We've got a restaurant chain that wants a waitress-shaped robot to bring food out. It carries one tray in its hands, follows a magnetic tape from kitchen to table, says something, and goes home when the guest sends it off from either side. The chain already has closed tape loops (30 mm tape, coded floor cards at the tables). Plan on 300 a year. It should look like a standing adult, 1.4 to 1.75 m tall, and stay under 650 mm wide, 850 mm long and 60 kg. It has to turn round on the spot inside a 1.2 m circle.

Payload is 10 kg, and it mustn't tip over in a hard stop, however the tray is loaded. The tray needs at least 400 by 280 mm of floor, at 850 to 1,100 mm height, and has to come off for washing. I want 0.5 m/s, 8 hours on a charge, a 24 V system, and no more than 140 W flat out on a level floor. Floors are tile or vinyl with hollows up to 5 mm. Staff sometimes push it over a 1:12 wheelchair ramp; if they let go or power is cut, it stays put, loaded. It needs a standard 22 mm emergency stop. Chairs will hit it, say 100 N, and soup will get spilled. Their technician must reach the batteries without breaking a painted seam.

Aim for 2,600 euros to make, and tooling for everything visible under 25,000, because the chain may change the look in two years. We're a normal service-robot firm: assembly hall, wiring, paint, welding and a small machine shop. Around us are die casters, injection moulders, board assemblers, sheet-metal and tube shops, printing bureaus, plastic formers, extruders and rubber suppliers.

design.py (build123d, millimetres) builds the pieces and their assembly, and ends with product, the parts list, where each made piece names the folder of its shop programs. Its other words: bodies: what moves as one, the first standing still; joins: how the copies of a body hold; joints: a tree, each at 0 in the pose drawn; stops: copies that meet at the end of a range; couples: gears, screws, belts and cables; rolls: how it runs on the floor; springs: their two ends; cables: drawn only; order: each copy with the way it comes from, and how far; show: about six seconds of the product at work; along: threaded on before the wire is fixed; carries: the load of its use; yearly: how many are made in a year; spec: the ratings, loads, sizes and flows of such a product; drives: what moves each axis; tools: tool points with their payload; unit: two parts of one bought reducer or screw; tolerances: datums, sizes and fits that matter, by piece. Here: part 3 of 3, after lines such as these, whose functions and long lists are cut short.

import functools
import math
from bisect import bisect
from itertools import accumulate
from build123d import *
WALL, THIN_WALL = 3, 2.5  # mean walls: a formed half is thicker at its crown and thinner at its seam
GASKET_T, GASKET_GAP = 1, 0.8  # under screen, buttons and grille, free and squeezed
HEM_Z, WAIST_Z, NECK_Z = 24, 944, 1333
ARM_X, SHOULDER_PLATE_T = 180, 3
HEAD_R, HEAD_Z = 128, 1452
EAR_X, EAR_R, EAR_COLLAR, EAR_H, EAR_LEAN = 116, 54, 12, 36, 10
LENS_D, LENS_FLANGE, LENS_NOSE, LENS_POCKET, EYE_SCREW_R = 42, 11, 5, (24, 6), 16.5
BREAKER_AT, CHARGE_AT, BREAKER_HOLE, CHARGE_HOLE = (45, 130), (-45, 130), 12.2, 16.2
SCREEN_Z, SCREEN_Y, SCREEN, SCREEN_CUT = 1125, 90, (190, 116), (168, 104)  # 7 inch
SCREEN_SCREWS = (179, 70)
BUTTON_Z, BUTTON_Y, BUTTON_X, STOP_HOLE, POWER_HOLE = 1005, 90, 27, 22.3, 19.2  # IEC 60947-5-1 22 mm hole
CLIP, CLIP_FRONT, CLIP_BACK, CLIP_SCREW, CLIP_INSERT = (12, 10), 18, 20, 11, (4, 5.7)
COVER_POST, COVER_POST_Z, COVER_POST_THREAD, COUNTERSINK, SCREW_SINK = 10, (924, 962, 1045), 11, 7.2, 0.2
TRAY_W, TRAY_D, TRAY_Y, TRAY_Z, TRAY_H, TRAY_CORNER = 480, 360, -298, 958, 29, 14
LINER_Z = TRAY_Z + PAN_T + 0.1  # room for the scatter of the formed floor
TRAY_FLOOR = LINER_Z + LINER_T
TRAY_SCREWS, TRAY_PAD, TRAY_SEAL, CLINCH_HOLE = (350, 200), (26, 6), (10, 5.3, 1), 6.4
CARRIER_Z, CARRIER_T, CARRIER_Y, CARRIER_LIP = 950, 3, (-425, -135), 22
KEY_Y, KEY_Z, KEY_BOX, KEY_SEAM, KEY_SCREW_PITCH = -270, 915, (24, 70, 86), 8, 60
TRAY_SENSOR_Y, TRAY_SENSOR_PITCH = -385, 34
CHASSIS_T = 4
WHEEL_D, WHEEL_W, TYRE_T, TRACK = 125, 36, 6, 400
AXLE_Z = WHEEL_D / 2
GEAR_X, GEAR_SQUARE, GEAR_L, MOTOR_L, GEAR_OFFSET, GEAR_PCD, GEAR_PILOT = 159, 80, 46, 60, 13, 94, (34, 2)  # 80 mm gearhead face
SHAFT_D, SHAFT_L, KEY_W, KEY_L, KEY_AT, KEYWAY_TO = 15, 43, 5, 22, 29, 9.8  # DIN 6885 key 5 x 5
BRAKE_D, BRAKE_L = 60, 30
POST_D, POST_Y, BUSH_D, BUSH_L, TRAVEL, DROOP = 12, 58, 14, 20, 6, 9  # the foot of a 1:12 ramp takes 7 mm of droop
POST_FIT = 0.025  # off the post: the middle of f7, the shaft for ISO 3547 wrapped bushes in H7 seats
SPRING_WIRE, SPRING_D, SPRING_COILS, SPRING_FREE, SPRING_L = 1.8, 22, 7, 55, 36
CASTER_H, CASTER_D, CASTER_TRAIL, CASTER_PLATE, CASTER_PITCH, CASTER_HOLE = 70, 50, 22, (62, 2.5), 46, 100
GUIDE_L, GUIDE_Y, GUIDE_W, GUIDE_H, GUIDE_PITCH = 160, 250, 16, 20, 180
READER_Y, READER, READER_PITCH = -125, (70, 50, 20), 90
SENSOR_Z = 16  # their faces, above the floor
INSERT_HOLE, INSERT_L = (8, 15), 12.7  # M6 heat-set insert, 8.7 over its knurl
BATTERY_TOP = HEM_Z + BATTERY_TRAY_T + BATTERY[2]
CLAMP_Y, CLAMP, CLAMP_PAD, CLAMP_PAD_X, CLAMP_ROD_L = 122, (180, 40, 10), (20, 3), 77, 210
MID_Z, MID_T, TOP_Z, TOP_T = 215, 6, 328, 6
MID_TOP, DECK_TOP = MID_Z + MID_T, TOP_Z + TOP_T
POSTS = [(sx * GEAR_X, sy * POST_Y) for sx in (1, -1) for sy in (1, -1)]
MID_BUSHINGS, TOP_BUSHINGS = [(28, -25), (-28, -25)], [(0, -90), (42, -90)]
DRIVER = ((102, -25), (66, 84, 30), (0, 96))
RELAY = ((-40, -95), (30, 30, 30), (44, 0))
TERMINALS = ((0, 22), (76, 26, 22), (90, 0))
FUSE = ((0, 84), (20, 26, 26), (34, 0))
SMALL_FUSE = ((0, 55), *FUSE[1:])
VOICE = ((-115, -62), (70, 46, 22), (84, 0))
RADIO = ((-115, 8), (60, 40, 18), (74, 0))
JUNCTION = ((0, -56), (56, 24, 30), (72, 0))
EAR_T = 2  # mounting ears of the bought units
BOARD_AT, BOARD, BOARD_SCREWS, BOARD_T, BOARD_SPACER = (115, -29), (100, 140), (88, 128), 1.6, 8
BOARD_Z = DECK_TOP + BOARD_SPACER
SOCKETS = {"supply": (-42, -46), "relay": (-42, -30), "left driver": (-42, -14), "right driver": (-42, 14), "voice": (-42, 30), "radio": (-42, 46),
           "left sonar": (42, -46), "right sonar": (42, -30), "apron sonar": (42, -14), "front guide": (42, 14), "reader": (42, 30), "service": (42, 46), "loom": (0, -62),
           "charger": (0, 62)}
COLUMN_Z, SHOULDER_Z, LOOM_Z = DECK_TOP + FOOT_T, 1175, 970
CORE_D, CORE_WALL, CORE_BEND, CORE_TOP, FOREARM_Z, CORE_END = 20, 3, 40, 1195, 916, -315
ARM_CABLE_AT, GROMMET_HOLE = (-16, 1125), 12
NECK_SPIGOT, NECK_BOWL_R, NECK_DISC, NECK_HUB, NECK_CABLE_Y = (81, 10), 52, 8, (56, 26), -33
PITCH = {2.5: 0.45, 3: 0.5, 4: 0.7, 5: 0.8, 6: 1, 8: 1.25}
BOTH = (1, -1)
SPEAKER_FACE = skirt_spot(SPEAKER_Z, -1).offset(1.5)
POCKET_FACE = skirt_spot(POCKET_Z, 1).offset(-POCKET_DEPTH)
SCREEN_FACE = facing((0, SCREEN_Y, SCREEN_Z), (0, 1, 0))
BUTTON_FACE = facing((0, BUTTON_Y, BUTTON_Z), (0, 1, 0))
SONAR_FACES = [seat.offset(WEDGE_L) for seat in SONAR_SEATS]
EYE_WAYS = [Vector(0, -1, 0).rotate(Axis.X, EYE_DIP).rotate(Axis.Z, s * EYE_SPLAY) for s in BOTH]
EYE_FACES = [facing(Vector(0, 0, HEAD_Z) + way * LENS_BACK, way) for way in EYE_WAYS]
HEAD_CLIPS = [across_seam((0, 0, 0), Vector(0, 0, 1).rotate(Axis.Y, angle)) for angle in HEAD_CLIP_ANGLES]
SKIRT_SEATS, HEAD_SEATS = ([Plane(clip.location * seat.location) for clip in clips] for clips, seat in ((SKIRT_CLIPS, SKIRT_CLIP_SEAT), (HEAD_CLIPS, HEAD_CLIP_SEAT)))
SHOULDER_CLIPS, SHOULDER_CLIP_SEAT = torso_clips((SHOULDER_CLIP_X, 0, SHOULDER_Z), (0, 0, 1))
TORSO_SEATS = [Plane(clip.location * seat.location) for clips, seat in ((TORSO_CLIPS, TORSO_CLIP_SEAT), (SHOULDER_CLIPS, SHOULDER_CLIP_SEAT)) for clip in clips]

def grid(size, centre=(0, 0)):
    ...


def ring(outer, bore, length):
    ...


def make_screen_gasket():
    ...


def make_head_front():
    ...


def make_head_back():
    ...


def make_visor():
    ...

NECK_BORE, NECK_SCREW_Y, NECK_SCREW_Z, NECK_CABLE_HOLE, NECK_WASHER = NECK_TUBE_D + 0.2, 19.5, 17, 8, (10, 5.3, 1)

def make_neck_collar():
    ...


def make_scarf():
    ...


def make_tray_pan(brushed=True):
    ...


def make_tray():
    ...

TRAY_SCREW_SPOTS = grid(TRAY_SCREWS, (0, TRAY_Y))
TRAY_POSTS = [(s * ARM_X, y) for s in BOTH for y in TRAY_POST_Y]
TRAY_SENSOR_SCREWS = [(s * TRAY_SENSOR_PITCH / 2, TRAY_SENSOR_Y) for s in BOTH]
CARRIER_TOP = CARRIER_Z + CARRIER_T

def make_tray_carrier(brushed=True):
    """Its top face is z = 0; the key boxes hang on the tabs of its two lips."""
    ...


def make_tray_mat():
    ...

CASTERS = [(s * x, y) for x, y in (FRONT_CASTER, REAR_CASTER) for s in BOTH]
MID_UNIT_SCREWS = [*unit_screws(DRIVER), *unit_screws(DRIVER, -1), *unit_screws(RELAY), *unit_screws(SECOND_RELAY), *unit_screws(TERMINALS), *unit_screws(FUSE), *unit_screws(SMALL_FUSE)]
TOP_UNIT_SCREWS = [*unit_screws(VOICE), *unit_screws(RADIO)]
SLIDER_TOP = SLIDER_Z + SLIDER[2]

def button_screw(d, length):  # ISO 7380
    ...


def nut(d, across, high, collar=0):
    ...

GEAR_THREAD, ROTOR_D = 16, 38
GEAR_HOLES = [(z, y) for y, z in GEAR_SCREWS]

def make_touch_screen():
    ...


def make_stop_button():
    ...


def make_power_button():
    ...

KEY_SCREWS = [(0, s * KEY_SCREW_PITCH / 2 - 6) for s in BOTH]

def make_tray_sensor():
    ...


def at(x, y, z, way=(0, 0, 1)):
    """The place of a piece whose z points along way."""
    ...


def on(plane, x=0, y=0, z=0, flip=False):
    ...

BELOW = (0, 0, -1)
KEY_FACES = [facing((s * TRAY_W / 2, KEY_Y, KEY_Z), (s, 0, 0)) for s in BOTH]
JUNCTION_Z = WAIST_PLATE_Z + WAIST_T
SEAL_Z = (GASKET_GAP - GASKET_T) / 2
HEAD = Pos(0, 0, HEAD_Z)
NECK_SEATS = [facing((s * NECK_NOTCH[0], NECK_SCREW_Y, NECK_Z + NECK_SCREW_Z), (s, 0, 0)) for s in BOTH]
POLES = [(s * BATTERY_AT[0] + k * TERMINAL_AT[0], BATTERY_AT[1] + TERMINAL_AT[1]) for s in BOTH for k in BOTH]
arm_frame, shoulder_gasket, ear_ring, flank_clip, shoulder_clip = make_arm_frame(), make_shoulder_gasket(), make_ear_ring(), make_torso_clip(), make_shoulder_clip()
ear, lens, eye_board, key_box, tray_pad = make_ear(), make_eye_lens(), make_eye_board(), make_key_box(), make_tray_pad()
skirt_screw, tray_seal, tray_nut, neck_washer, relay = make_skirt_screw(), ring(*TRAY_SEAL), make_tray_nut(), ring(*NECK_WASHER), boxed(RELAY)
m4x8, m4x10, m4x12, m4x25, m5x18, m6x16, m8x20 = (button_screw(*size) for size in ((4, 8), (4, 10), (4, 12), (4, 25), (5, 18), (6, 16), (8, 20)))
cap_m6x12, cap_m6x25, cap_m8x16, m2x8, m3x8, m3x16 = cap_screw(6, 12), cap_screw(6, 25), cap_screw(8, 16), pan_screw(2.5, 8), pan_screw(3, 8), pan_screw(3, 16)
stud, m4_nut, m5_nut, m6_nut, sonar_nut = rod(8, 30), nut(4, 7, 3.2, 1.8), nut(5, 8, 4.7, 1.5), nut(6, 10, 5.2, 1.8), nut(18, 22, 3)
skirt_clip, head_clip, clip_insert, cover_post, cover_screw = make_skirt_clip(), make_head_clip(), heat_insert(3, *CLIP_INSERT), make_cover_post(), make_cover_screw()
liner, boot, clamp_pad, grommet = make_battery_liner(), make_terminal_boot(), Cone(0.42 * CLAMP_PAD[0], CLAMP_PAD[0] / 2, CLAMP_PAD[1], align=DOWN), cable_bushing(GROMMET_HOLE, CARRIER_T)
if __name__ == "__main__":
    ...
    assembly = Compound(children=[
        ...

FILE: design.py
        *[on(clip, z=-CLIP[1] / 2) * shoulder_clip for clip in SHOULDER_CLIPS],  # Shoulder clip
        *[on(seat, z=-WALL - 0.5) * clip_insert for seat in TORSO_SEATS],  # Clip insert
        *[on(seat, z=-SCREW_SINK) * cover_screw for seat in TORSO_SEATS],  # Cover screw
        on(SCREEN_FACE, z=SEAL_Z) * make_screen_gasket(),  # Screen gasket-1
        on(SCREEN_FACE, z=GASKET_GAP) * make_touch_screen(),  # Touch screen-1
        *[on(SCREEN_FACE, x, y, -WALL, flip=True) * m3x8 for x, y in grid(SCREEN_SCREWS)],  # Screen screw
        on(BUTTON_FACE, BUTTON_X, 0, SEAL_Z) * ring(29, 22.2, GASKET_T),  # Stop button seal-1
        on(BUTTON_FACE, BUTTON_X, 0, GASKET_GAP) * make_stop_button(),  # Stop button-1
        on(BUTTON_FACE, BUTTON_X, 0, -WALL, flip=True) * nut(22, 26, 5),  # Stop button nut-1
        on(BUTTON_FACE, -BUTTON_X, 0, SEAL_Z) * ring(22, 19.1, GASKET_T),  # Power button seal-1
        on(BUTTON_FACE, -BUTTON_X, 0, GASKET_GAP) * make_power_button(),  # Power button-1
        on(BUTTON_FACE, -BUTTON_X, 0, -WALL, flip=True) * nut(19, 22, 3),  # Power button nut-1
        at(0, 0, NECK_Z) * make_neck_collar(),  # Neck collar-1
        *[on(seat) * neck_washer for seat in NECK_SEATS],  # Neck washer
        on(NECK_SEATS[0], z=NECK_WASHER[2]) * button_screw(5, 40),  # Neck screw-1
        on(NECK_SEATS[1], z=NECK_WASHER[2]) * m5_nut,  # Neck nut-1
        at(0, 0, HEAD_Z) * make_head_front(),  # Head front-1
        at(0, 0, HEAD_Z) * make_head_back(),  # Head back-1
        *[HEAD * on(clip, z=-CLIP[1] / 2) * head_clip for clip in HEAD_CLIPS],  # Head clip
        *[HEAD * on(seat, z=-THIN_WALL - 0.5) * clip_insert for seat in HEAD_SEATS],  # Clip insert
        *[HEAD * on(seat, z=-SCREW_SINK) * cover_screw for seat in HEAD_SEATS],  # Cover screw
        at(0, 0, HEAD_Z) * make_visor(),  # Visor-1
        *[at(s * EAR_X, 0, HEAD_Z, (s, 0, 0)) * ear for s in BOTH],  # Ear
        *[at(s * EAR_X, 0, HEAD_Z, (s, 0, 0)) * ear_ring for s in BOTH],  # Ear ring
        *[on(face) * lens for face in EYE_FACES],  # Eye lens
        *[on(face, z=-BOARD_T) * eye_board for face in EYE_FACES],  # Eye board
        *[on(face, s * EYE_SCREW_R, 0, -BOARD_T, flip=True) * m2x8 for face in EYE_FACES for s in BOTH],  # Eye screw
        at(0, 0, 0) * make_scarf(),  # Scarf-1
        at(0, 0, CARRIER_TOP) * make_tray_carrier(),  # Tray carrier-1
        *[at(x, y, CARRIER_TOP) * m6x16 for x, y in TRAY_POSTS],  # Carrier screw
        *[on(face) * key_box for face in KEY_FACES],  # Key box
        *[on(face, x, y, -CARRIER_T, flip=True) * m4x8 for face in KEY_FACES for x, y in KEY_SCREWS],  # Key box screw
        *[on(face, 0, FOREARM_Z - KEY_Z, -CARRIER_T, flip=True) * grommet for face in KEY_FACES],  # Hand bushing
        on(Plane.XY, 0, TRAY_SENSOR_Y, CARRIER_Z, flip=True) * make_tray_sensor(),  # Tray sensor-1
        *[at(x, y, CARRIER_TOP) * m4x12 for x, y in TRAY_SENSOR_SCREWS],  # Tray sensor screw
        *[at(x, y, CARRIER_Z - EAR_T, BELOW) * m4_nut for x, y in TRAY_SENSOR_SCREWS],  # Tray sensor nut
        *[at(x, y, CARRIER_TOP) * tray_pad for x, y in TRAY_SCREW_SPOTS],  # Tray pad
        at(0, TRAY_Y, TRAY_Z) * make_tray_pan(),  # Tray pan-1
        at(0, TRAY_Y, LINER_Z) * make_tray(),  # Tray-1
        at(0, TRAY_Y, TRAY_FLOOR) * make_tray_mat(),  # Tray mat-1
        *[at(x, y, TRAY_FLOOR) * tray_seal for x, y in TRAY_SCREW_SPOTS],  # Tray seal
        *[at(x, y, TRAY_FLOOR + TRAY_SEAL[2]) * m5x18 for x, y in TRAY_SCREW_SPOTS],  # Tray screw
        *[at(x, y, CARRIER_Z, BELOW) * tray_nut for x, y in TRAY_SCREW_SPOTS],  # Tray nut
    ])


# ================================================================ product
def made(name, material, finish, **more):
    return {name: {"folder": name.lower().replace(" ", "_"), "material": material, "finish": finish, **more}}


def bought(name, what, finish=None, material=None, grams=None, **more):
    return {name: {"bought": what, **{key: value for key, value in dict(finish=finish, material=material, grams=grams).items() if value}, **more}}


def thread(d, pitch, spot, start, end, male=False):
    return {"male": male, "d": d, "pitch": pitch, "from": [*spot, start], "to": [*spot, end]}


def copies(name, *numbers):
    return [f"{name}-{n}" for n in numbers]


def run(name, last, first=1):
    return copies(name, *range(first, last + 1))


def put(names, way=None, travel=None, **more):
    return {"put": [names] if isinstance(names, str) else names, **({"from": list(way), "travel": travel} if way else {}), **more}


def lead(d, finish, *route, end="frame"):
    """A cable along straight runs, with its corners rounded; it may end on another body."""
    points = [Vector(p) for p in route]
    ways = [(b - a).normalized() for a, b in zip(points, points[1:])]
    through = [["frame", points[0], ways[0]]]
    for corner, come, go in zip(points[1:], ways, ways[1:]):
        back = 3.5 * d * math.tan(math.radians(come.get_angle(go)) / 2)
        through += [["frame", corner - come * back, come], ["frame", corner + go * back, go]]
    through.append(["frame", points[-1], ways[-1]])
    for point in through[-3:]:
        point[0] = end
    return {"d": d, "finish": finish, "through": [[body, [round(v, 2) for v in spot], [round(v, 3) for v in way]] for body, spot, way in through]}


def jumper(d, finish, start, high, end):
    """Up from one terminal, across and down onto another."""
    return lead(d, finish, start, (*start[:2], high), (*end[:2], high), end)


def socket(name, high, pin=0):
    """From a socket of the main board up to a height."""
    x, y = (a + b + c for a, b, c in zip(BOARD_AT, SOCKETS[name], (0, pin)))
    return (x, y, BOARD_Z + BOARD_T + 7), (x, y, high)


def down_to(x, y, high, z):
    return (x, y, high), (x, y, z)


def into(plane, x, y, start, end):
    return plane.from_local_coords((x, y, start)), plane.from_local_coords((x, y, end))


def through_arm(s, aside):
    """From the plug at the waist to the hole in the hand; aside makes room for a second cable."""
    x, y, z, low = s * (ARM_X + 18 + aside), ARM_CABLE_AT[0], ARM_CABLE_AT[1] - 1.6 + aside, FOREARM_Z + aside
    return *down_to(s * (16 - 2 * aside), -62, PLUG_Z, 1040), (s * 90, y, z), (x, y, z), (x, y, low + 24), (x, y - 29, low), (x, KEY_Y, low)


def cover_screws(first, seats):
    return [put(f"Cover screw-{n}", seat.z_dir, 15) for n, seat in enumerate(seats, first)]


def clip_steps(first, clips, seats):
    return [step for n, (clip, seat) in enumerate(zip(clips, seats), first) for step in (put(clip, REAR, 40), put(f"Clip insert-{n}", seat.z_dir, 15))]


def block_steps(pair, way):
    """Two blocks of each kind go into a half of the skirt."""
    return [put([*copies("Skirt block A", *pair), *copies("Skirt block B", *pair)], way, 280), put(copies("Insert", *pair, *(n + 4 for n in pair)), BELOW, 15)]


def drive_steps(k):
    """Builds one drive unit aside, and lowers it onto its posts."""
    n, s = k + 1, BOTH[k]
    out, inward = (s, 0, 0), (-s, 0, 0)
    return [{"group": f"drive {n}", "steps": [
        put(f"Motor slider-{n}"),
        put(copies("Guide bush", 4 * k + 1, 4 * k + 3), BELOW, 25), put(copies("Guide bush", 4 * k + 2, 4 * k + 4), ABOVE, 25),
        put([f"{part}-{n}" for part in ("Gearhead", "Gearhead shaft", "Motor", "Motor rotor", "Motor brake")], inward, 60),
        put(run("Gearhead screw", 4 * n, 4 * k + 1), out, 30),
        put(f"Wheel spacer-{n}", out, 45), put(f"Shaft key-{n}", ABOVE, 70),
        put([f"Wheel hub-{n}", f"Tyre-{n}"], out, 40), put(f"Wheel washer-{n}", out, 20), put(f"Wheel screw-{n}", out, 35)]},
        put(f"@drive {n}", ABOVE, 200)]


def arm_steps(k):
    """Welds one arm core, closes the shell round it and bolts the arm on."""
    n, s, side = k + 1, BOTH[k], ("Left", "Right")[k]
    out, inward = (s, 0, 0), (-s, 0, 0)
    return [{"group": f"arm {n}", "steps": [
        put(f"Arm flange-{n}"), put(f"Shoulder stub-{n}", out, 20), put(f"Arm core-{n}", BELOW, 50), put(run("Tray post", 2 * n, 2 * k + 1), ABOVE, 30),
        put(run("Dowel", 2 * n, 2 * k + 1), inward, 15),
        put(f"{side} arm inner-1", inward, 60), put(f"Shoulder plate-{n}", inward, 20), put([f"Shoulder bushing-{n}", f"Shoulder gasket-{n}"], inward, 10),
        put(f"Arm frame-{n}", out, 40), put(f"{side} arm outer-1", out, 50)]},
        put(f"@arm {n}", out, 30), put(run("Shoulder screw", 4 * n, 4 * k + 1), inward, 20)]


ABOVE, FRONT, REAR = (0, 0, 1), (0, -1, 0), (0, 1, 0)
WHITE, BLACK, GREY = "white paint", "black paint", "dark grey paint"
GEARMOTOR = "brushless motor 24 V 60 W 3000 rpm with 30:1 spur gearbox and power-off brake 0.1 N m 4 W, 80 mm frame"
WHEEL = "drive wheel 125x36, polyurethane cast on an aluminium hub, bore 15 H7 with keyway, 100 kg"
CASTER = "swivel plate castor 50 mm, ball race, polyurethane wheel, 50 kg"
NAMES = ("left", "right")
CORNERS = [f"{end} {side}" for end in ("front", "rear") for side in NAMES]
TORSO_CLIP_COPIES = run("Torso clip", 2) + run("Shoulder clip", 2)
TERMINAL_Z, DRIVER_TOP, POLE_Z, PLUG_Z = MID_TOP + TERMINALS[1][2] - 3, MID_TOP + DRIVER[1][2], BATTERY_TOP + 4, JUNCTION_Z + JUNCTION[1][2]
MOTOR_TAIL, MOTOR_Z = GEAR_X - GEAR_L - MOTOR_L, AXLE_Z + GEAR_OFFSET
FUSE_TOP, RELAY_TOP = MID_TOP + FUSE[1][2], MID_TOP + RELAY[1][2]
# The poles of the terminal block along x, and its two rows of screws along y
MINUS, MINUS_TOO, DRIVES, PLUS, SMALL = (14 * k for k in range(-2, 3))
FRONT_ROW, BACK_ROW = (TERMINALS[0][1] + 7 * k for k in (-1, 1))
RED, DARK, SIGNAL = "red rubber", "black rubber", "grey rubber"

product = {
    "name": "Waitress robot for a magnetic track",
    "yearly": 300,
    "pieces": {
        **{k: v for name in ("Skirt front", "Skirt back", "Hatch", "Torso front", "Torso back", "Left arm inner", "Left arm outer", "Right arm inner", "Right arm outer",
                             "Head front", "Head back", "Ear") for k, v in made(name, "ABS", WHITE).items()},
        **{k: v for name in ("Skirt block A", "Skirt block B", "Skirt clip", "Torso clip", "Shoulder clip", "Head clip", "Arm frame", "Ear ring", "Waist plate", "Neck collar")
           for k, v in made(name, "ABS", "white plastic").items()},
        **{k: v for name in ("Sonar wedge", "Reader mount") for k, v in made(name, "ABS", "black plastic").items()},
        **made("Guide mount", "aluminium 5052-H32", "aluminium"),
        **made("Shoulder gasket", "foam", "white rubber"),
        **made("Visor", "acrylic", "#12121c plastic"),
        **made("Eye lens", "acrylic", "white plastic"),
        **made("Grille", "aluminium 6061-T6", "aluminium"),
        **made("Shoulder plate", "aluminium 5052-H32", WHITE),
        **made("Hatch strip", "aluminium 5052-H32", "aluminium"),
        **made("Tray", "ABS", "black plastic"),
        **made("Tray pan", "aluminium 5052-H32", "aluminium"),
        **made("Tray carrier", "aluminium 5052-H32", "aluminium"),
        **{k: v for name in ("Tray pad", "Tray mat", "Screen gasket", "Grille gasket") for k, v in made(name, "rubber EPDM", "black rubber").items()},
        **{k: v for name in ("Caster bridge", "Battery tray", "Battery clamp", "Ballast block") for k, v in made(name, "mild steel S235", BLACK).items()},
        **made("Chassis plate", "mild steel S235", BLACK, threads=[thread(8, PITCH[8], (0, CLAMP_Y), CHASSIS_T, 0)]),
        **{k: v for name in ("Column foot", "Column", "Column cap", "Waist collar", "Cover post", "Shoulder bar", "Bar flange", "Neck tube", "Arm flange", "Shoulder stub", "Tray post")
           for k, v in made(name, "mild steel S235", GREY).items()},
        **made("Arm core", "structural steel S355", GREY),
        **made("Middle deck", "aluminium 5052-H32", "aluminium"),
        **made("Top deck", "aluminium 5052-H32", "aluminium"),
        **{k: v for name in ("Lower pillar", "Upper pillar", "Motor slider") for k, v in made(name, "aluminium 6061-T6", "aluminium").items()},
        **made("Guide post", "hardened shaft steel", "steel"),
        **made("Wheel spacer", "stainless steel 303", "stainless steel"),
        **made("Spring", "spring steel", "blackened steel"),
        **made("Spring sleeve", "acetal (POM)", "white plastic"),
        **made("Stop washer", "rubber NR", "black rubber"),
        **made("Main board", "FR4", "green plastic"),
        **made("Eye board", "FR4", "green plastic"),
        **bought("Gearhead", GEARMOTOR, "aluminium", "aluminium", 800, threads=[thread(6, 1, spot, 0, -GEAR_THREAD) for spot in GEAR_HOLES]),
        **bought("Gearhead shaft", GEARMOTOR, "steel", "steel", 140, threads=[thread(6, 1, (0, 0), SHAFT_L, SHAFT_L - GEAR_THREAD)]),
        **bought("Motor", GEARMOTOR, BLACK, "aluminium", 750),
        **bought("Motor rotor", GEARMOTOR, "steel", "steel", 280),
        **bought("Motor brake", GEARMOTOR, BLACK, "steel", 300),
        **bought("Wheel hub", WHEEL, "aluminium", "aluminium", 420), **bought("Tyre", WHEEL, "dark grey rubber", "polyurethane", 95),
        **bought("Shaft key", "parallel key DIN 6885 A 5x5x22", "steel", "steel", 4),
        **bought("Wheel washer", "washer 6.4x25x2", "zinc steel", "steel", 7),
        **bought("Guide bush", "wrapped plain bush 12x14x20, PTFE-lined bronze", "bronze", "bronze", 6),
        **bought("Caster plate", CASTER, "zinc steel", "steel", 100), **bought("Caster fork", CASTER, "zinc steel", "steel", 90), **bought("Caster wheel", CASTER, "dark grey plastic", "polyurethane", 50),
        **bought("Battery", "sealed lead-acid battery 12 V 20 Ah, 181x77x167", "dark grey plastic", "ABS", 5900),
        **bought("Motor driver", "brushless motor driver 24 V 10 A, Hall inputs, brake output 0.5 A, RS-485", BLACK, "aluminium", 210),
        **bought("Relay", "power relay, coil 24 V 1.8 W, contacts 30 A", "black plastic", "PBT", 40),
        **bought("Terminal block", "barrier terminal block, 5 poles, two of them bridged, 30 A", "black plastic", "PA6", 55),
        **bought("Fuse holder", "blade fuse holder with 25 A fuse", "red plastic", "PA6", 20),
        **bought("Small fuse holder", "blade fuse holder with 5 A fuse", "red plastic", "PA6", 20),
        **bought("Battery liner", "self-adhesive EPDM foam tape 15x2", "black rubber", "rubber EPDM", 3),
        **bought("Terminal boot", "insulating boot for a battery terminal", "red rubber", "silicone", 1),
        **bought("Breaker", "push-button thermal circuit breaker 20 A 32 V, M12 bush", "black plastic", "PA6", 30, threads=[thread(12, 1, (0, 0), -WALL, 7, True)]),
        **bought("Breaker nut", "panel nut M12x1", "nickel", "brass", 2, threads=[thread(12, 1, (0, 0), 0, 3)]),
        **bought("Charge socket", "panel socket GX16, 3 poles, 24 V 5 A", "nickel", "zinc", 14, threads=[thread(16, 1, (0, 0), 0, -14, True)]),

        **bought("Socket nut", "panel nut M16x1", "nickel", "brass", 3, threads=[thread(16, 1, (0, 0), 0, 3)]),
        **bought("Stop button", "emergency stop button 22 mm, latching, 1 NC, 24 V 3 A", "red plastic", "PA6", 45, threads=[thread(22, 1, (0, 0), 0, -14, True)]),
        **bought("Stop button seal", "sealing washer 22x29x1", "black rubber", "rubber NBR", 0.3),
        **bought("Power button seal", "sealing washer 19x22x1", "black rubber", "rubber NBR", 0.1),
        **bought("Stop button nut", "panel nut M22x1", "black plastic", "PA6", 2, threads=[thread(22, 1, (0, 0), 0, 5)]),
        **bought("Power button", "lit latching push button 19 mm, 24 V 3 A", "stainless steel", "stainless steel", 25, threads=[thread(19, 1, (0, 0), 0, -14, True)]),
        **bought("Power button nut", "panel nut M19x1", "nickel", "brass", 4, threads=[thread(19, 1, (0, 0), 0, 3)]),
        **bought("Touch screen", "7 inch touch panel, 12 V 4 W, RS-485", "black plastic", "ABS", 420, threads=[thread(3, 0.5, spot, 0, 6.5) for spot in grid(SCREEN_SCREWS)]),
        **bought("Guide sensor", "magnetic tape guide sensor 160 mm, 12 V 0.6 W, RS-485", "light grey plastic", "aluminium", 130),
        **bought("Card reader", "RFID card reader 125 kHz, 12 V 0.6 W, RS-485", "black plastic", "ABS", 70),
        **bought("Sonar", "ultrasonic obstacle sensor M18, separate sender and receiver, 60 degree beam, 0.03 to 3 m, 5 V 0.15 W", "black plastic", "ABS", 14, threads=[thread(18, 1, (0, 0), 0, -21, True)]),
        **bought("Sonar nut", "panel nut M18x1", "black plastic", "PA6", 1, threads=[thread(18, 1, (0, 0), 0, 3)]),
        **bought("Tray sensor", "infrared obstacle sensor, 12 V 0.3 W", "black plastic", "ABS", 20),
        **bought("Key box", "lit touch exit key in its box, 12 V 0.3 W", "aluminium", "ABS", 90, threads=[thread(4, 0.7, spot, 0, 10) for spot in KEY_SCREWS]),
        **bought("Voice module", "voice player module with amplifier, 12 V 5 W, RS-485", "blue plastic", "ABS", 70),
        **bought("Radio module", "radio modem 433 MHz, 12 V 0.5 W, RS-485", "aluminium", "aluminium", 55),
        **bought("Speaker", "loudspeaker 3 inch, 8 ohm 5 W", "black plastic", "steel", 170),
        **bought("Grille membrane", "water-repellent acoustic membrane, 61 mm disc with adhesive rim", "black fabric", "fabric", 0.5),
        **bought("Loom plug", "keyed distribution plug block, 12 poles, 3 A", "green plastic", "PA6", 35),
        **bought("Cable bushing", "snap bushing for a 25 mm hole", "black plastic", "PA6", 2),
        **{k: v for name in ("Shoulder bushing", "Hand bushing") for k, v in bought(name, "snap bushing for a 12 mm hole", "black plastic", "PA6", 0.4).items()},
        **bought("Cover screw", "ISO10642 M3x10", WHITE),
        **bought("Back screw", "ISO7380 M4x12", WHITE),
        **bought("Tray screw", "ISO7380 M5x18", "stainless steel"),
        **bought("Insert", "knurled heat-set insert M6x12.7 for an 8 mm hole", "brass", "brass", 3, threads=[thread(6, 1, (0, 0), 0, -INSERT_L)]),
        **bought("Board spacer", "spacer 3.2x6x8", "white plastic", "PA6", 0.2),
        **bought("Scarf", "neck scarf 500x500, rolled and knotted", "#d9808c fabric", "fabric", 20),
        **{k: v for name, what in {
            "Caster screw": "ISO7380 M6x16", "Caster nut": "ISO7040 M6", "Sensor screw": "ISO7380 M4x8", "Mount screw": "ISO7380 M4x10", "Reader screw": "ISO7380 M4x12", "Reader nut": "ISO10511 M4",
            "Post screw": "ISO7380 M6x16", "Gearhead screw": "ISO4762 M6x25", "Wheel screw": "ISO7380 M6x16",
            "Clamp rod": "ROD M8x210", "Clamp pad": "FOOT 20x3", "Clamp lock nut": "ISO4032 M8", "Wing nut": "DIN315 M8", "Pillar stud": "ROD M8x30", "Pillar screw": "ISO7380 M8x20", "Ballast screw": "ISO7380 M8x20", "Deck screw": "ISO7380 M4x8",
            "Board screw": "ISO7045 M3x16", "Foot screw": "ISO4762 M8x16", "Waist screw": "ISO7380 M4x25", "Dowel": "ISO2338 5x12", "Shoulder screw": "ISO4762 M6x12",
            "Skirt screw": "ISO4017 M6x16", "Speaker screw": "ISO7045 M3x8", "Screen screw": "ISO7045 M3x8", "Hatch screw": "ISO7380 M4x12",
            "Clip insert": "INSERT M3x5.7", "Neck screw": "ISO7380 M5x40", "Neck washer": "ISO7089 M5", "Neck nut": "ISO7040 M5", "Tray sensor screw": "ISO7380 M4x12", "Tray sensor nut": "ISO10511 M4",
            "Eye screw": "ISO7045 M2.5x8", "Carrier screw": "ISO7380 M6x16", "Key box screw": "ISO7380 M4x8", "Tray seal": "NYLON M5", "Tray nut": "CLINCH M5",
        }.items() for k, v in bought(name, what).items()},
    },
    "tolerances": {"Guide post": {"features": [{"at": [(POST_D - POST_FIT) / 2, 0, (MID_Z - HEM_Z) / 2], "size": "js7", "ra": 0.4}]}},
    "bodies": {
        "frame": ["Chassis plate-1"],
        **{f"{side} slider": [*(f"{part}-{k + 1}" for part in ("Motor slider", "Gearhead", "Motor", "Motor brake")), *run("Guide bush", 4 * k + 4, 4 * k + 1), *run("Gearhead screw", 4 * k + 4, 4 * k + 1)]
           for k, side in enumerate(NAMES)},
        **{f"{side} wheel": [f"{part}-{k + 1}" for part in ("Gearhead shaft", "Wheel spacer", "Shaft key", "Wheel hub", "Tyre", "Wheel washer", "Wheel screw")] for k, side in enumerate(NAMES)},
        **{f"{side} rotor": [f"Motor rotor-{k + 1}"] for k, side in enumerate(NAMES)},
        **{f"{corner} caster {part}": [f"Caster {part}-{n}"] for part in ("fork", "wheel") for n, corner in enumerate(CORNERS, 1)},
    },
    # Screws in tapped metal go in with medium threadlocker, and the guide posts are tightened with the sliders on them
    "joins": [
        # MIG-welded in jigs: chassis, mast and arm cores
        *([part, "Chassis plate-1", "weld"] for part in run("Caster bridge", 4) + run("Battery tray", 2)),
        *([part, "Column-1", "weld"] for part in ("Column foot-1", "Waist collar-1", "Column cap-1", *run("Cover post", 3))),
        *([part, "Shoulder bar-1", "weld"] for part in ("Column cap-1", "Bar flange-1", "Bar flange-2", "Neck tube-1")),
        *([f"{part}-{n}", f"Shoulder stub-{n}", "weld"] for n in (1, 2) for part in ("Arm flange", "Arm core")),
        *([f"Tray post-{n}", f"Arm core-{(n + 1) // 2}", "weld"] for n in range(1, 5)),
        *([f"Dowel-{n}", f"Arm flange-{(n + 1) // 2}", "press"] for n in range(1, 5)),
        # The bushes are drawn as fitted; their interference lies in the tolerances of part and seat
        *([f"Guide bush-{n}", f"Motor slider-{(n + 3) // 4}", "press"] for n in range(1, 9)),
        # Rubber washers and boots are stretched on
        *([f"Stop washer-{n}", f"Guide post-{n}", "press"] for n in range(1, 5)),
        *([f"Terminal boot-{n}", f"Battery-{(n + 1) // 2}", "press"] for n in range(1, 5)),
        # The cable bushings snap in; their fingers aren't drawn
        *([f"Cable bushing-{n}", f"{wall}-1", "press"] for n, wall in enumerate(["Middle deck"] * 2 + ["Top deck"] * 3 + ["Column"], 1)),
        *([f"Shoulder bushing-{n}", f"Shoulder plate-{n}", "press"] for n in (1, 2)),
        *([part, "Tray carrier-1", "press"] for part in run("Hand bushing", 2)),
        # Clinch nuts and pads stay on the carrier, so the tray comes off for washing with four screws from above
        *([part, "Tray carrier-1", "press"] for part in run("Tray nut", 4)),
        *([part, "Tray carrier-1", "glue"] for part in run("Tray pad", 4)),
        # The mat lies loose in the tray
        ["Tray mat-1", "Tray-1", "rests"],
        ["Grille membrane-1", "Grille-1", "glue"],
        ["Neck collar-1", "Neck tube-1", "clamp"],
        # The knurled inserts are melted in
        *([f"Insert-{n}", f"Skirt block {block}", "press"] for n, block in enumerate(run("A", 4) + run("B", 4), 1)),
        *([f"Clip insert-{n}", clip, "press"] for n, clip in enumerate(run("Skirt clip", 4) + TORSO_CLIP_COPIES + run("Head clip", 3), 1)),
        *([part, "Battery clamp-1", "glue"] for part in run("Clamp pad", 2)),
        *([f"Battery liner-{n}", f"Battery tray-{n}", "glue"] for n in (1, 2)),
        # The front halves and the arms are bonded with methacrylate adhesive on masked faces; then their seams are filled and the paint is made good
        ["Skirt front-1", "Waist plate-1", "glue"], ["Torso front-1", "Waist plate-1", "glue"], ["Torso front-1", "Skirt front-1", "glue"],
        *([part, "Skirt front-1", "glue"] for part in run("Skirt block A", 4, 3) + run("Skirt block B", 4, 3) + run("Skirt clip", 4)),
        *([part, "Skirt back-1", "glue"] for part in run("Skirt block A", 2) + run("Skirt block B", 2) + run("Hatch strip", 2)),
        *([part, "Torso front-1", "glue"] for part in TORSO_CLIP_COPIES),
        *([a, b, "glue"] for n, side in ((1, "Left"), (2, "Right"))
          for a, b in ((f"{side} arm outer-1", f"{side} arm inner-1"), (f"Shoulder plate-{n}", f"{side} arm inner-1"), (f"Shoulder plate-{n}", f"Arm flange-{n}"),
                       (f"Arm frame-{n}", f"{side} arm inner-1"), (f"Arm frame-{n}", f"{side} arm outer-1"), (f"Shoulder gasket-{n}", f"Shoulder plate-{n}"), (f"Ear ring-{n}", f"Ear-{n}"))),
        *([part, "Head front-1", "glue"] for part in ("Visor-1", "Neck collar-1", *run("Ear", 2), *run("Head clip", 3))),
        *([part, "Visor-1", "glue"] for part in run("Eye lens", 2)),
        # The scarf is knotted loosely round the neck
        ["Scarf-1", "Torso front-1", "rests"], ["Scarf-1", "Torso back-1", "rests"],
    ],
    # The suspension is drawn on a level floor; below that the wheel follows a hollow or the foot of a ramp
    "joints": [
        *(joint for side, s in zip(NAMES, BOTH) for joint in (
            {"name": f"{side} suspension", "type": "slide", "on": "frame", "moves": f"{side} slider", "at": [s * GEAR_X, POST_Y, AXLE_Z], "axis": [0, 0, 1], "range": [-DROOP, TRAVEL]},
            {"name": f"{side} wheel", "type": "hinge", "on": f"{side} slider", "moves": f"{side} wheel", "at": [s * TRACK / 2, 0, AXLE_Z], "axis": [1, 0, 0]},
            {"name": f"{side} rotor", "type": "hinge", "on": f"{side} slider", "moves": f"{side} rotor", "at": [s * (GEAR_X - GEAR_L), 0, AXLE_Z + GEAR_OFFSET], "axis": [1, 0, 0]})),
        *(joint for corner, (x, y) in zip(CORNERS, CASTERS) for joint in (
            {"name": f"{corner} swivel", "type": "hinge", "on": "frame", "moves": f"{corner} caster fork", "at": [x, y, CASTER_H - 10], "axis": [0, 0, 1]},
            {"name": f"{corner} caster", "type": "hinge", "on": f"{corner} caster fork", "moves": f"{corner} caster wheel", "at": [x, y + CASTER_TRAIL, CASTER_D / 2], "axis": [1, 0, 0]})),
    ],
    "stops": [{"joint": f"{side} suspension", "at": end, "between": [f"Motor slider-{k + 1}", f"{stop}-{2 * k + 1}"]}
              for k, side in enumerate(NAMES) for end, stop in ((TRAVEL, "Spring sleeve"), (-DROOP, "Stop washer"))],
    "couples": [{"follows": f"{side} rotor", "drive": f"{side} wheel", "ratio": 30, "between": [f"Motor rotor-{k + 1}", f"Gearhead shaft-{k + 1}"], "unit": True} for k, side in enumerate(NAMES)],
    # 60 W at 3000 rpm is 0.19 N m; times 30 at 80 % is 4.6 N m and 100 rpm, or 0.65 m/s. The drivers ramp at 0.3 m/s2, and at 0.8 before an obstacle
    # The brakes hold 2 x 0.1 N m x 30 / 62.5 mm = 96 N, 1.7 times the pull of a 1:12 ramp, and stop the laden robot in 0.09 m from 0.5 m/s, where the controller caps it
    "drives": [{"joint": f"{side} wheel", "by": [f"Motor-{k + 1}", f"Motor rotor-{k + 1}"], "rated": 4.5, "peak": 9, "speed": 600, "brake": True} for k, side in enumerate(NAMES)],
    "springs": [{"copy": f"Spring-{n}", "from": [f"{NAMES[x < 0]} slider", [x, y, SLIDER_TOP]], "to": ["frame", [x, y, SLIDER_TOP + SPRING_L]]} for n, (x, y) in enumerate(POSTS, 1)],
    "rolls": {"along": [0, -1, 0], "wheels": [["left wheel", "Tyre-1"], ["right wheel", "Tyre-2"], *([f"{corner} caster", f"Caster wheel-{n}"] for n, corner in enumerate(CORNERS, 1))]},
    "tools": [{"on": "Tray-1", "at": [0, TRAY_Y, TRAY_FLOOR], "payload_kg": 10}],
    "carries": [{"on": ["Tray-1"], "newtons": 100}],
    # Rails
    #   24 V, 16 A peak: two batteries in series, 25 A fuse, 20 A breaker, pole PLUS of the terminal block; back through the bridged poles MINUS; 2.5 mm2.
    #   24 V drives, 2 x 3.3 A rated and 7 A peak, and 2 x 0.17 A for the brakes: from PLUS through both relays in series to pole DRIVES and both drivers.
    #   24 V small circuits: from PLUS through the 5 A fuse to pole SMALL; the charge socket (3 A) and the main board hang on it; 0.75 mm2.
    #   24 V logic, 0.8 A: the main board's 2 A fuse, up the loom to the power button and back.
    #   12 V, 1.2 A: step-down converter on the main board; screen, voice, radio, guide sensor, reader, keys, tray sensor, eyes.
    #   5 V, 0.15 A: step-down converter on the main board; controller, RS-485, sonars.
    # Loads and inputs
    #   Motors with their Hall sensors: one 8-core cable from each driver. The drivers take their speeds over RS-485, brake electrically, and trip if a wheel is blocked.
    #   Brakes: a 2-core cable from each driver's brake output, which is on only to drive, or while staff hold the screen's push key to move the robot by hand.
    #   Stop button: through the loom, in series with both relays' coils; it cuts both drivers, so that both brakes close, and leaves the logic on.
    #   Relays: the main board switches each coil by itself. Before each start it opens them in turn, and a driver that still answers shows a welded contact.
    #   Charger: its plug ties the socket's third pin to minus, and the main board then keeps the relays open.
    #   Guide sensor, reader, voice, radio: RS-485, a socket each, and one for service. Sonars: trigger and echo, a socket each. Speaker: from the voice module.
    #   Screen, eyes, keys and tray sensor: through the loom and its plug at the waist.
    #   The sonars and the charger's contact have JST PH plugs, which fit none of the XH sockets that carry 12 V or 24 V.
    # Plugs, lugs, the ties on pillars and decks, and the slack that lets the back covers off aren't drawn
    "cables": [
        jumper(4, RED, (*POLES[1], POLE_Z), 225, (*POLES[2], POLE_Z)),
        jumper(4, RED, (*POLES[0], POLE_Z), 275, (5, FUSE[0][1] + 6, FUSE_TOP)),
        lead(4, RED, *down_to(-5, FUSE[0][1] + 6, FUSE_TOP, 285), (-8, 122, 285), *into(POCKET_FACE, BREAKER_AT[0], BREAKER_AT[1] - 8, -65, -37)),
        lead(4, RED, *into(POCKET_FACE, BREAKER_AT[0], BREAKER_AT[1] + 8, -37, -78), (-20, 112, 300), *down_to(PLUS, BACK_ROW, 300, TERMINAL_Z)),
        lead(4, DARK, *down_to(*POLES[3], POLE_Z, 266), (-70, 60, 266), *down_to(MINUS, BACK_ROW, 266, TERMINAL_Z)),
        jumper(4, RED, (PLUS, FRONT_ROW, TERMINAL_Z), 270, (8, -51, RELAY_TOP)),
        jumper(4, RED, (-8, -51, RELAY_TOP), 267, (-32, -86, RELAY_TOP)),
        jumper(4, RED, (-48, -86, RELAY_TOP), 278, (DRIVES, FRONT_ROW, TERMINAL_Z)),
        *(jumper(4, RED, (DRIVES, BACK_ROW, TERMINAL_Z), 284, (s * 76, 10, DRIVER_TOP)) for s in BOTH),
        *(jumper(4, DARK, (pole, FRONT_ROW, TERMINAL_Z), 292, (s * 76, 0, DRIVER_TOP)) for s, pole in zip(BOTH, (MINUS_TOO, MINUS))),
        jumper(2.5, RED, (PLUS, BACK_ROW, TERMINAL_Z), 262, (5, SMALL_FUSE[0][1] + 6, FUSE_TOP)),
        jumper(2.5, RED, (-5, SMALL_FUSE[0][1], FUSE_TOP), 270, (SMALL, BACK_ROW, TERMINAL_Z)),
        *(lead(2.5, colour, *into(POCKET_FACE, CHARGE_AT[0] + pin, CHARGE_AT[1], -20, -65), (18 - pin, 114, 308), *down_to(pole, BACK_ROW, 308, TERMINAL_Z))
          for colour, pin, pole in ((RED, -3, SMALL), (DARK, 3, MINUS_TOO))),
        lead(3, SIGNAL, *socket("charger", 440), *into(POCKET_FACE, CHARGE_AT[0], CHARGE_AT[1] + 3, -75, -20)),
        *(lead(6, DARK, *down_to(s * 76, -45, DRIVER_TOP, 295), *down_to(s * MID_BUSHINGS[0][0], MID_BUSHINGS[0][1], 295, 177), (s * 20, 32, 167),
               *down_to(s * (MOTOR_TAIL + 27), 0, 160, MOTOR_Z + GEAR_SQUARE / 2 - 3), end=f"{side} slider") for side, s in zip(NAMES, BOTH)),
        *(lead(3, RED, *down_to(s * 76, -30, DRIVER_TOP, 276), *down_to(s * (MID_BUSHINGS[0][0] + 6), MID_BUSHINGS[0][1] + 3, 276, 147), (s * 10, -22, 143), (s * 10, 0, 138),
               *down_to(s * (MOTOR_TAIL - BRAKE_L / 2), 0, 135, MOTOR_Z + BRAKE_D / 2), end=f"{side} slider") for side, s in zip(NAMES, BOTH)),
        *(lead(2.5, colour, *socket("supply", 372, pin), *down_to(46, -94 + pin, 372, high), *down_to(pole, FRONT_ROW, high, TERMINAL_Z))
          for colour, pin, pole, high in ((RED, -2, SMALL, 272), (DARK, 2, MINUS_TOO, 260))),
        lead(3, SIGNAL, *socket("relay", 378), *down_to(37, -94, 378, 266), *down_to(-32, -100, 266, RELAY_TOP)),
        lead(3, SIGNAL, *socket("relay", 402, -5), *down_to(41, -98, 402, 262), *down_to(8, -65, 262, RELAY_TOP)),
        lead(4, SIGNAL, *socket("left driver", 384), *down_to(46, -86, 384, 305), *down_to(128, -55, 305, DRIVER_TOP)),
        lead(4, SIGNAL, *socket("right driver", 390), *down_to(38, -86, 390, 272), *down_to(-128, -55, 272, DRIVER_TOP)),
        lead(4, SIGNAL, *socket("voice", 396), (30, -34, 396), *down_to(-95, -55, 396, DECK_TOP + VOICE[1][2])),
        lead(4, SIGNAL, *socket("radio", 385), (20, 34, 385), *down_to(-100, 15, 385, DECK_TOP + RADIO[1][2])),
        lead(3, DARK, *socket("left sonar", 375), (122, -160, 375), *into(SONAR_FACES[0], 0, 0, -56, -22)),
        lead(3, DARK, *socket("right sonar", 381), (110, -150, 381), (-122, -160, 381), *into(SONAR_FACES[1], 0, 0, -56, -22)),
        lead(3, DARK, *socket("apron sonar", 430), (0, -140, 470), *into(SONAR_FACES[2], 0, 0, -55, -22)),
        lead(4, SIGNAL, *socket("front guide", 388), *down_to(70, -175, 388, 260), *down_to(65, -GUIDE_Y, 100, SENSOR_Z + GUIDE_H)),
        lead(4, SIGNAL, *socket("reader", 395), *down_to(50, -140, 395, 110), *down_to(20, READER_Y, 110, SENSOR_Z + READER[2])),
        lead(3, DARK, *down_to(-130, -62, DECK_TOP + VOICE[1][2], 420), (0, -45, 680), *into(SPEAKER_FACE, 0, 0, -70, -WALL - 32)),
        lead(10, DARK, *socket("loom", 412), *down_to(*TOP_BUSHINGS[0], 412, 290), *down_to(0, 0, 290, 700), *down_to(0, 11, 860, LOOM_Z), (0, JUNCTION[0][1] + JUNCTION[1][1] / 2, LOOM_Z)),
        lead(5, SIGNAL, *down_to(10, -50, PLUG_Z, 1030), (40, -10, SCREEN_Z), (40, SCREEN_Y + GASKET_GAP - 30, SCREEN_Z)),
        *(lead(4, DARK, *down_to(s * 22, -50, PLUG_Z, BUTTON_Z), (s * 34, -10, BUTTON_Z), (s * BUTTON_X, 24, BUTTON_Z), (s * BUTTON_X, BUTTON_Y + GASKET_GAP - deep, BUTTON_Z)) for s, deep in ((-1, 42), (1, 34))),
        *(lead(3, DARK, *through_arm(s, 0), (s * TRAY_W / 2, KEY_Y, FOREARM_Z)) for s in BOTH),
        lead(3, DARK, *through_arm(-1, 3.2), (-229, KEY_Y, FOREARM_Z + 3.2), (-229, -335, 922), (-205, -372, 924), (-150, -372, 940), (-80, -352, 940), (0, -352, 940), (0, TRAY_SENSOR_Y + 12, 940)),
        *(lead(1.4, colour, *down_to(s * 4 + pole, -62, PLUG_Z, 1060), *down_to(s * 2 + pole, NECK_CABLE_Y, 1220, 1380), *into(face, pole, 0, -35, -BOARD_T - 5))
          for s, face in zip(BOTH, EYE_FACES) for pole, colour in ((1, RED), (-1, DARK))),
    ],
    "order": [
        put("Chassis plate-1"), put(run("Caster bridge", 4), ABOVE, 20), put(run("Battery tray", 2), ABOVE, 60),
        *(put([f"Caster {part}-{n}" for part in ("plate", "fork", "wheel")], BELOW, 80) for n in range(1, 5)), put(run("Caster screw", 16), BELOW, 80), put(run("Caster nut", 16), ABOVE, 20),
        put(["Guide mount-1", "Reader mount-1"], ABOVE, 70), put(["Guide sensor-1", "Card reader-1"], ABOVE, 70),
        put(run("Mount screw", 2) + run("Sensor screw", 4) + run("Reader screw", 2), ABOVE, 70), put(run("Reader nut", 2), BELOW, 25),
        put("Ballast block-1", ABOVE, 70), put(run("Ballast screw", 2), BELOW, 30),
        put(run("Guide post", 4), ABOVE, 60), put(run("Post screw", 4), BELOW, 25), put(run("Stop washer", 4), ABOVE, 200),
        *drive_steps(0), *drive_steps(1),
        put(run("Spring", 4), ABOVE, 100), put(run("Spring sleeve", 4), ABOVE, 95),
        put(run("Lower pillar", 4), ABOVE, 200), put(run("Pillar screw", 4), BELOW, 30), put(run("Pillar stud", 4), ABOVE, 20),
        put("Clamp rod-1", ABOVE, 220), put("Clamp lock nut-1", BELOW, 15), put(run("Battery liner", 2), ABOVE, 220), put(run("Battery", 2), ABOVE, 220), put(run("Terminal boot", 4), ABOVE, 30),
        {"group": "clamp", "steps": [put("Battery clamp-1"), put(run("Clamp pad", 2), BELOW, 10)]}, put("@clamp", ABOVE, 50), put("Wing nut-1", ABOVE, 40),
        put("Middle deck-1", ABOVE, 30), put(run("Post screw", 8, 5), ABOVE, 25), put(run("Upper pillar", 4), ABOVE, 30), put(run("Cable bushing", 2), ABOVE, 125),
        put([*run("Motor driver", 2), *run("Relay", 2), "Terminal block-1", "Fuse holder-1", "Small fuse holder-1"], ABOVE, 120), put(run("Deck screw", len(MID_UNIT_SCREWS)), ABOVE, 120),
        {"group": "mast", "steps": [
            put("Column foot-1"), put("Column-1", ABOVE, 20), put("Waist collar-1", ABOVE, 240), put(run("Cover post", 3), REAR, 60),
            put("Column cap-1", ABOVE, 20), put("Shoulder bar-1", ABOVE, 20),
            put("Bar flange-1", (1, 0, 0), 20), put("Bar flange-2", (-1, 0, 0), 20), put("Neck tube-1", ABOVE, 20),
            put("Top deck-1", BELOW, 20), put(run("Foot screw", 4), BELOW, 25), put("Cable bushing-5", BELOW, 15), put("Cable bushing-6", FRONT, 15)]},
        put("@mast", ABOVE, 30), put(run("Pillar screw", 8, 5), ABOVE, 30), put(run("Cable bushing", 4, 3), ABOVE, 30),
        put(["Voice module-1", "Radio module-1"], ABOVE, 30), put(run("Deck screw", len(MID_UNIT_SCREWS + TOP_UNIT_SCREWS), len(MID_UNIT_SCREWS) + 1), ABOVE, 40),
        put(run("Board spacer", 6), ABOVE, 30), put("Main board-1", ABOVE, 30), put(run("Board screw", 6), ABOVE, 30),
        put("Waist plate-1", FRONT, 160), put("Loom plug-1", ABOVE, 30), put(run("Waist screw", 4), ABOVE, 45),
        *arm_steps(0), *arm_steps(1),
        {"group": "skirt front", "steps": [
            put("Skirt front-1"), *block_steps((3, 4), REAR),
            *(step for n, face in enumerate(SONAR_FACES, 1) for step in (
                put(f"Sonar wedge-{n}", face.z_dir, 70), put(f"Sonar-{n}", face.z_dir, 70), put(f"Sonar wedge-{n + 3}", -face.z_dir, 40), put(f"Sonar nut-{n}", -face.z_dir, 40))),
            *clip_steps(1, run("Skirt clip", 4), SKIRT_SEATS),
            put("Grille gasket-1", SPEAKER_FACE.z_dir, 20), put("Grille-1", SPEAKER_FACE.z_dir, 20), put("Grille membrane-1", -SPEAKER_FACE.z_dir, 140),
            put("Speaker-1", -SPEAKER_FACE.z_dir, 140), put(run("Speaker screw", 4), -SPEAKER_FACE.z_dir, 140)]},
        put("@skirt front", FRONT, 330), put(copies("Skirt screw", 3, 4, 7, 8), BELOW, 25),
        {"group": "skirt back", "steps": [
            put("Skirt back-1"), *block_steps((1, 2), FRONT), put([*run("Hatch strip", 2), "Breaker-1"], -POCKET_FACE.z_dir, 260), put(["Breaker nut-1", "Charge socket-1"], POCKET_FACE.z_dir, 50), put("Socket nut-1", -POCKET_FACE.z_dir, 200)]},
        put("@skirt back", REAR, 300), *cover_screws(1, SKIRT_SEATS), put("Back screw-1", REAR, 20), put(copies("Skirt screw", 1, 2, 5, 6), BELOW, 25),
        {"group": "torso front", "steps": [put("Torso front-1"), *clip_steps(5, TORSO_CLIP_COPIES, TORSO_SEATS)]},
        put("@torso front", FRONT, 400),
        {"group": "torso back", "steps": [
            put("Torso back-1"), put(["Screen gasket-1", "Stop button seal-1", "Power button seal-1"], REAR, 20),
            put(["Touch screen-1", "Stop button-1", "Power button-1"], REAR, 50), put(["Stop button nut-1", "Power button nut-1", *run("Screen screw", 4)], FRONT, 95)]},
        put("@torso back", REAR, 120), *cover_screws(5, TORSO_SEATS), put(run("Back screw", 3, 2), REAR, 20),
        put("Neck collar-1", ABOVE, 45), put("Neck washer-1", (1, 0, 0), 45), put("Neck screw-1", (1, 0, 0), 70), put("Neck washer-2", (-1, 0, 0), 45), put("Neck nut-1", (-1, 0, 0), 45),
        {"group": "face", "steps": [
            put("Visor-1"), *(step for n, way in enumerate(EYE_WAYS, 1) for step in (put(f"Eye lens-{n}", -way, 90), put(f"Eye board-{n}", -way, 40), put(run("Eye screw", 2 * n, 2 * n - 1), -way, 30))),
            put("Head front-1", FRONT, 130),
            *clip_steps(9, run("Head clip", 3), HEAD_SEATS)]},
        put("@face", FRONT, 130), put("Head back-1", REAR, 130), *cover_screws(9, HEAD_SEATS),
        *(step for n, s in enumerate(BOTH, 1) for step in ({"group": f"ear {n}", "steps": [put(f"Ear-{n}"), put(f"Ear ring-{n}", (-s, 0, 0), 20)]}, put(f"@ear {n}", (s, 0, 0), 20))),
        {"group": "carrier", "steps": [
            put("Tray carrier-1"), put(run("Tray nut", 4), BELOW, 10), put("Hand bushing-1", (-1, 0, 0), 10), put("Hand bushing-2", (1, 0, 0), 10),
            put("Key box-1", (1, 0, 0), 20), put("Key box-2", (-1, 0, 0), 20), put(run("Key box screw", 2), (-1, 0, 0), 20), put(run("Key box screw", 4, 3), (1, 0, 0), 20),
            put("Tray sensor-1", BELOW, 90), put(run("Tray sensor screw", 2), ABOVE, 20), put(run("Tray sensor nut", 2), BELOW, 30)]},
        put("@carrier", ABOVE, 100), put(run("Carrier screw", 4), ABOVE, 25), put(run("Tray pad", 4), ABOVE, 20),
        put("Tray pan-1", ABOVE, 20), put("Tray-1", ABOVE, 35), put(run("Tray seal", 4), ABOVE, 35), put(run("Tray screw", 4), ABOVE, 50), put("Tray mat-1", ABOVE, 35),
        put("Hatch-1", POCKET_FACE.z_dir, 30), put(run("Hatch screw", 4), POCKET_FACE.z_dir, 30),
        put("Scarf-1", in_place="tied"),
    ],
    # It runs forward only, round a closed loop, and turns on the spot at a table; the controller never reverses it
    "show": [
        {"light": True, "seconds": 0.4},
        {"move": {"roll": 350}, "seconds": 1.4},
        {"move": {"roll": 450, "left suspension": TRAVEL, "right suspension": TRAVEL}, "seconds": 0.3},
        {"move": {"roll": 700, "left suspension": 0, "right suspension": 0}, "seconds": 1.1},
        {"light": True, "seconds": 1},
        {"move": {"roll": 900, **{f"{corner} swivel": 15 if "front" in corner else -15 for corner in CORNERS}}, "seconds": 1},
        {"move": {"roll": 1200, **{f"{corner} swivel": 0 for corner in CORNERS}}, "seconds": 1.2},
    ],
    # 140 W is the draw at full drive. Over a shift it is 38 W: 17 for the electronics, and 42 for motors, drivers and brakes during half the time; 8 hours take 304 of the 480 Wh
    "spec": {"size": [584, 753, 1580], "grams": 51000, "volts": 24, "watts": 140, "run_hours": 8,
             "loads": [{"on": "Tray-1", "newtons": 100, "way": [0, 0, -1], "at": [0, TRAY_Y, TRAY_FLOOR]}]},
}
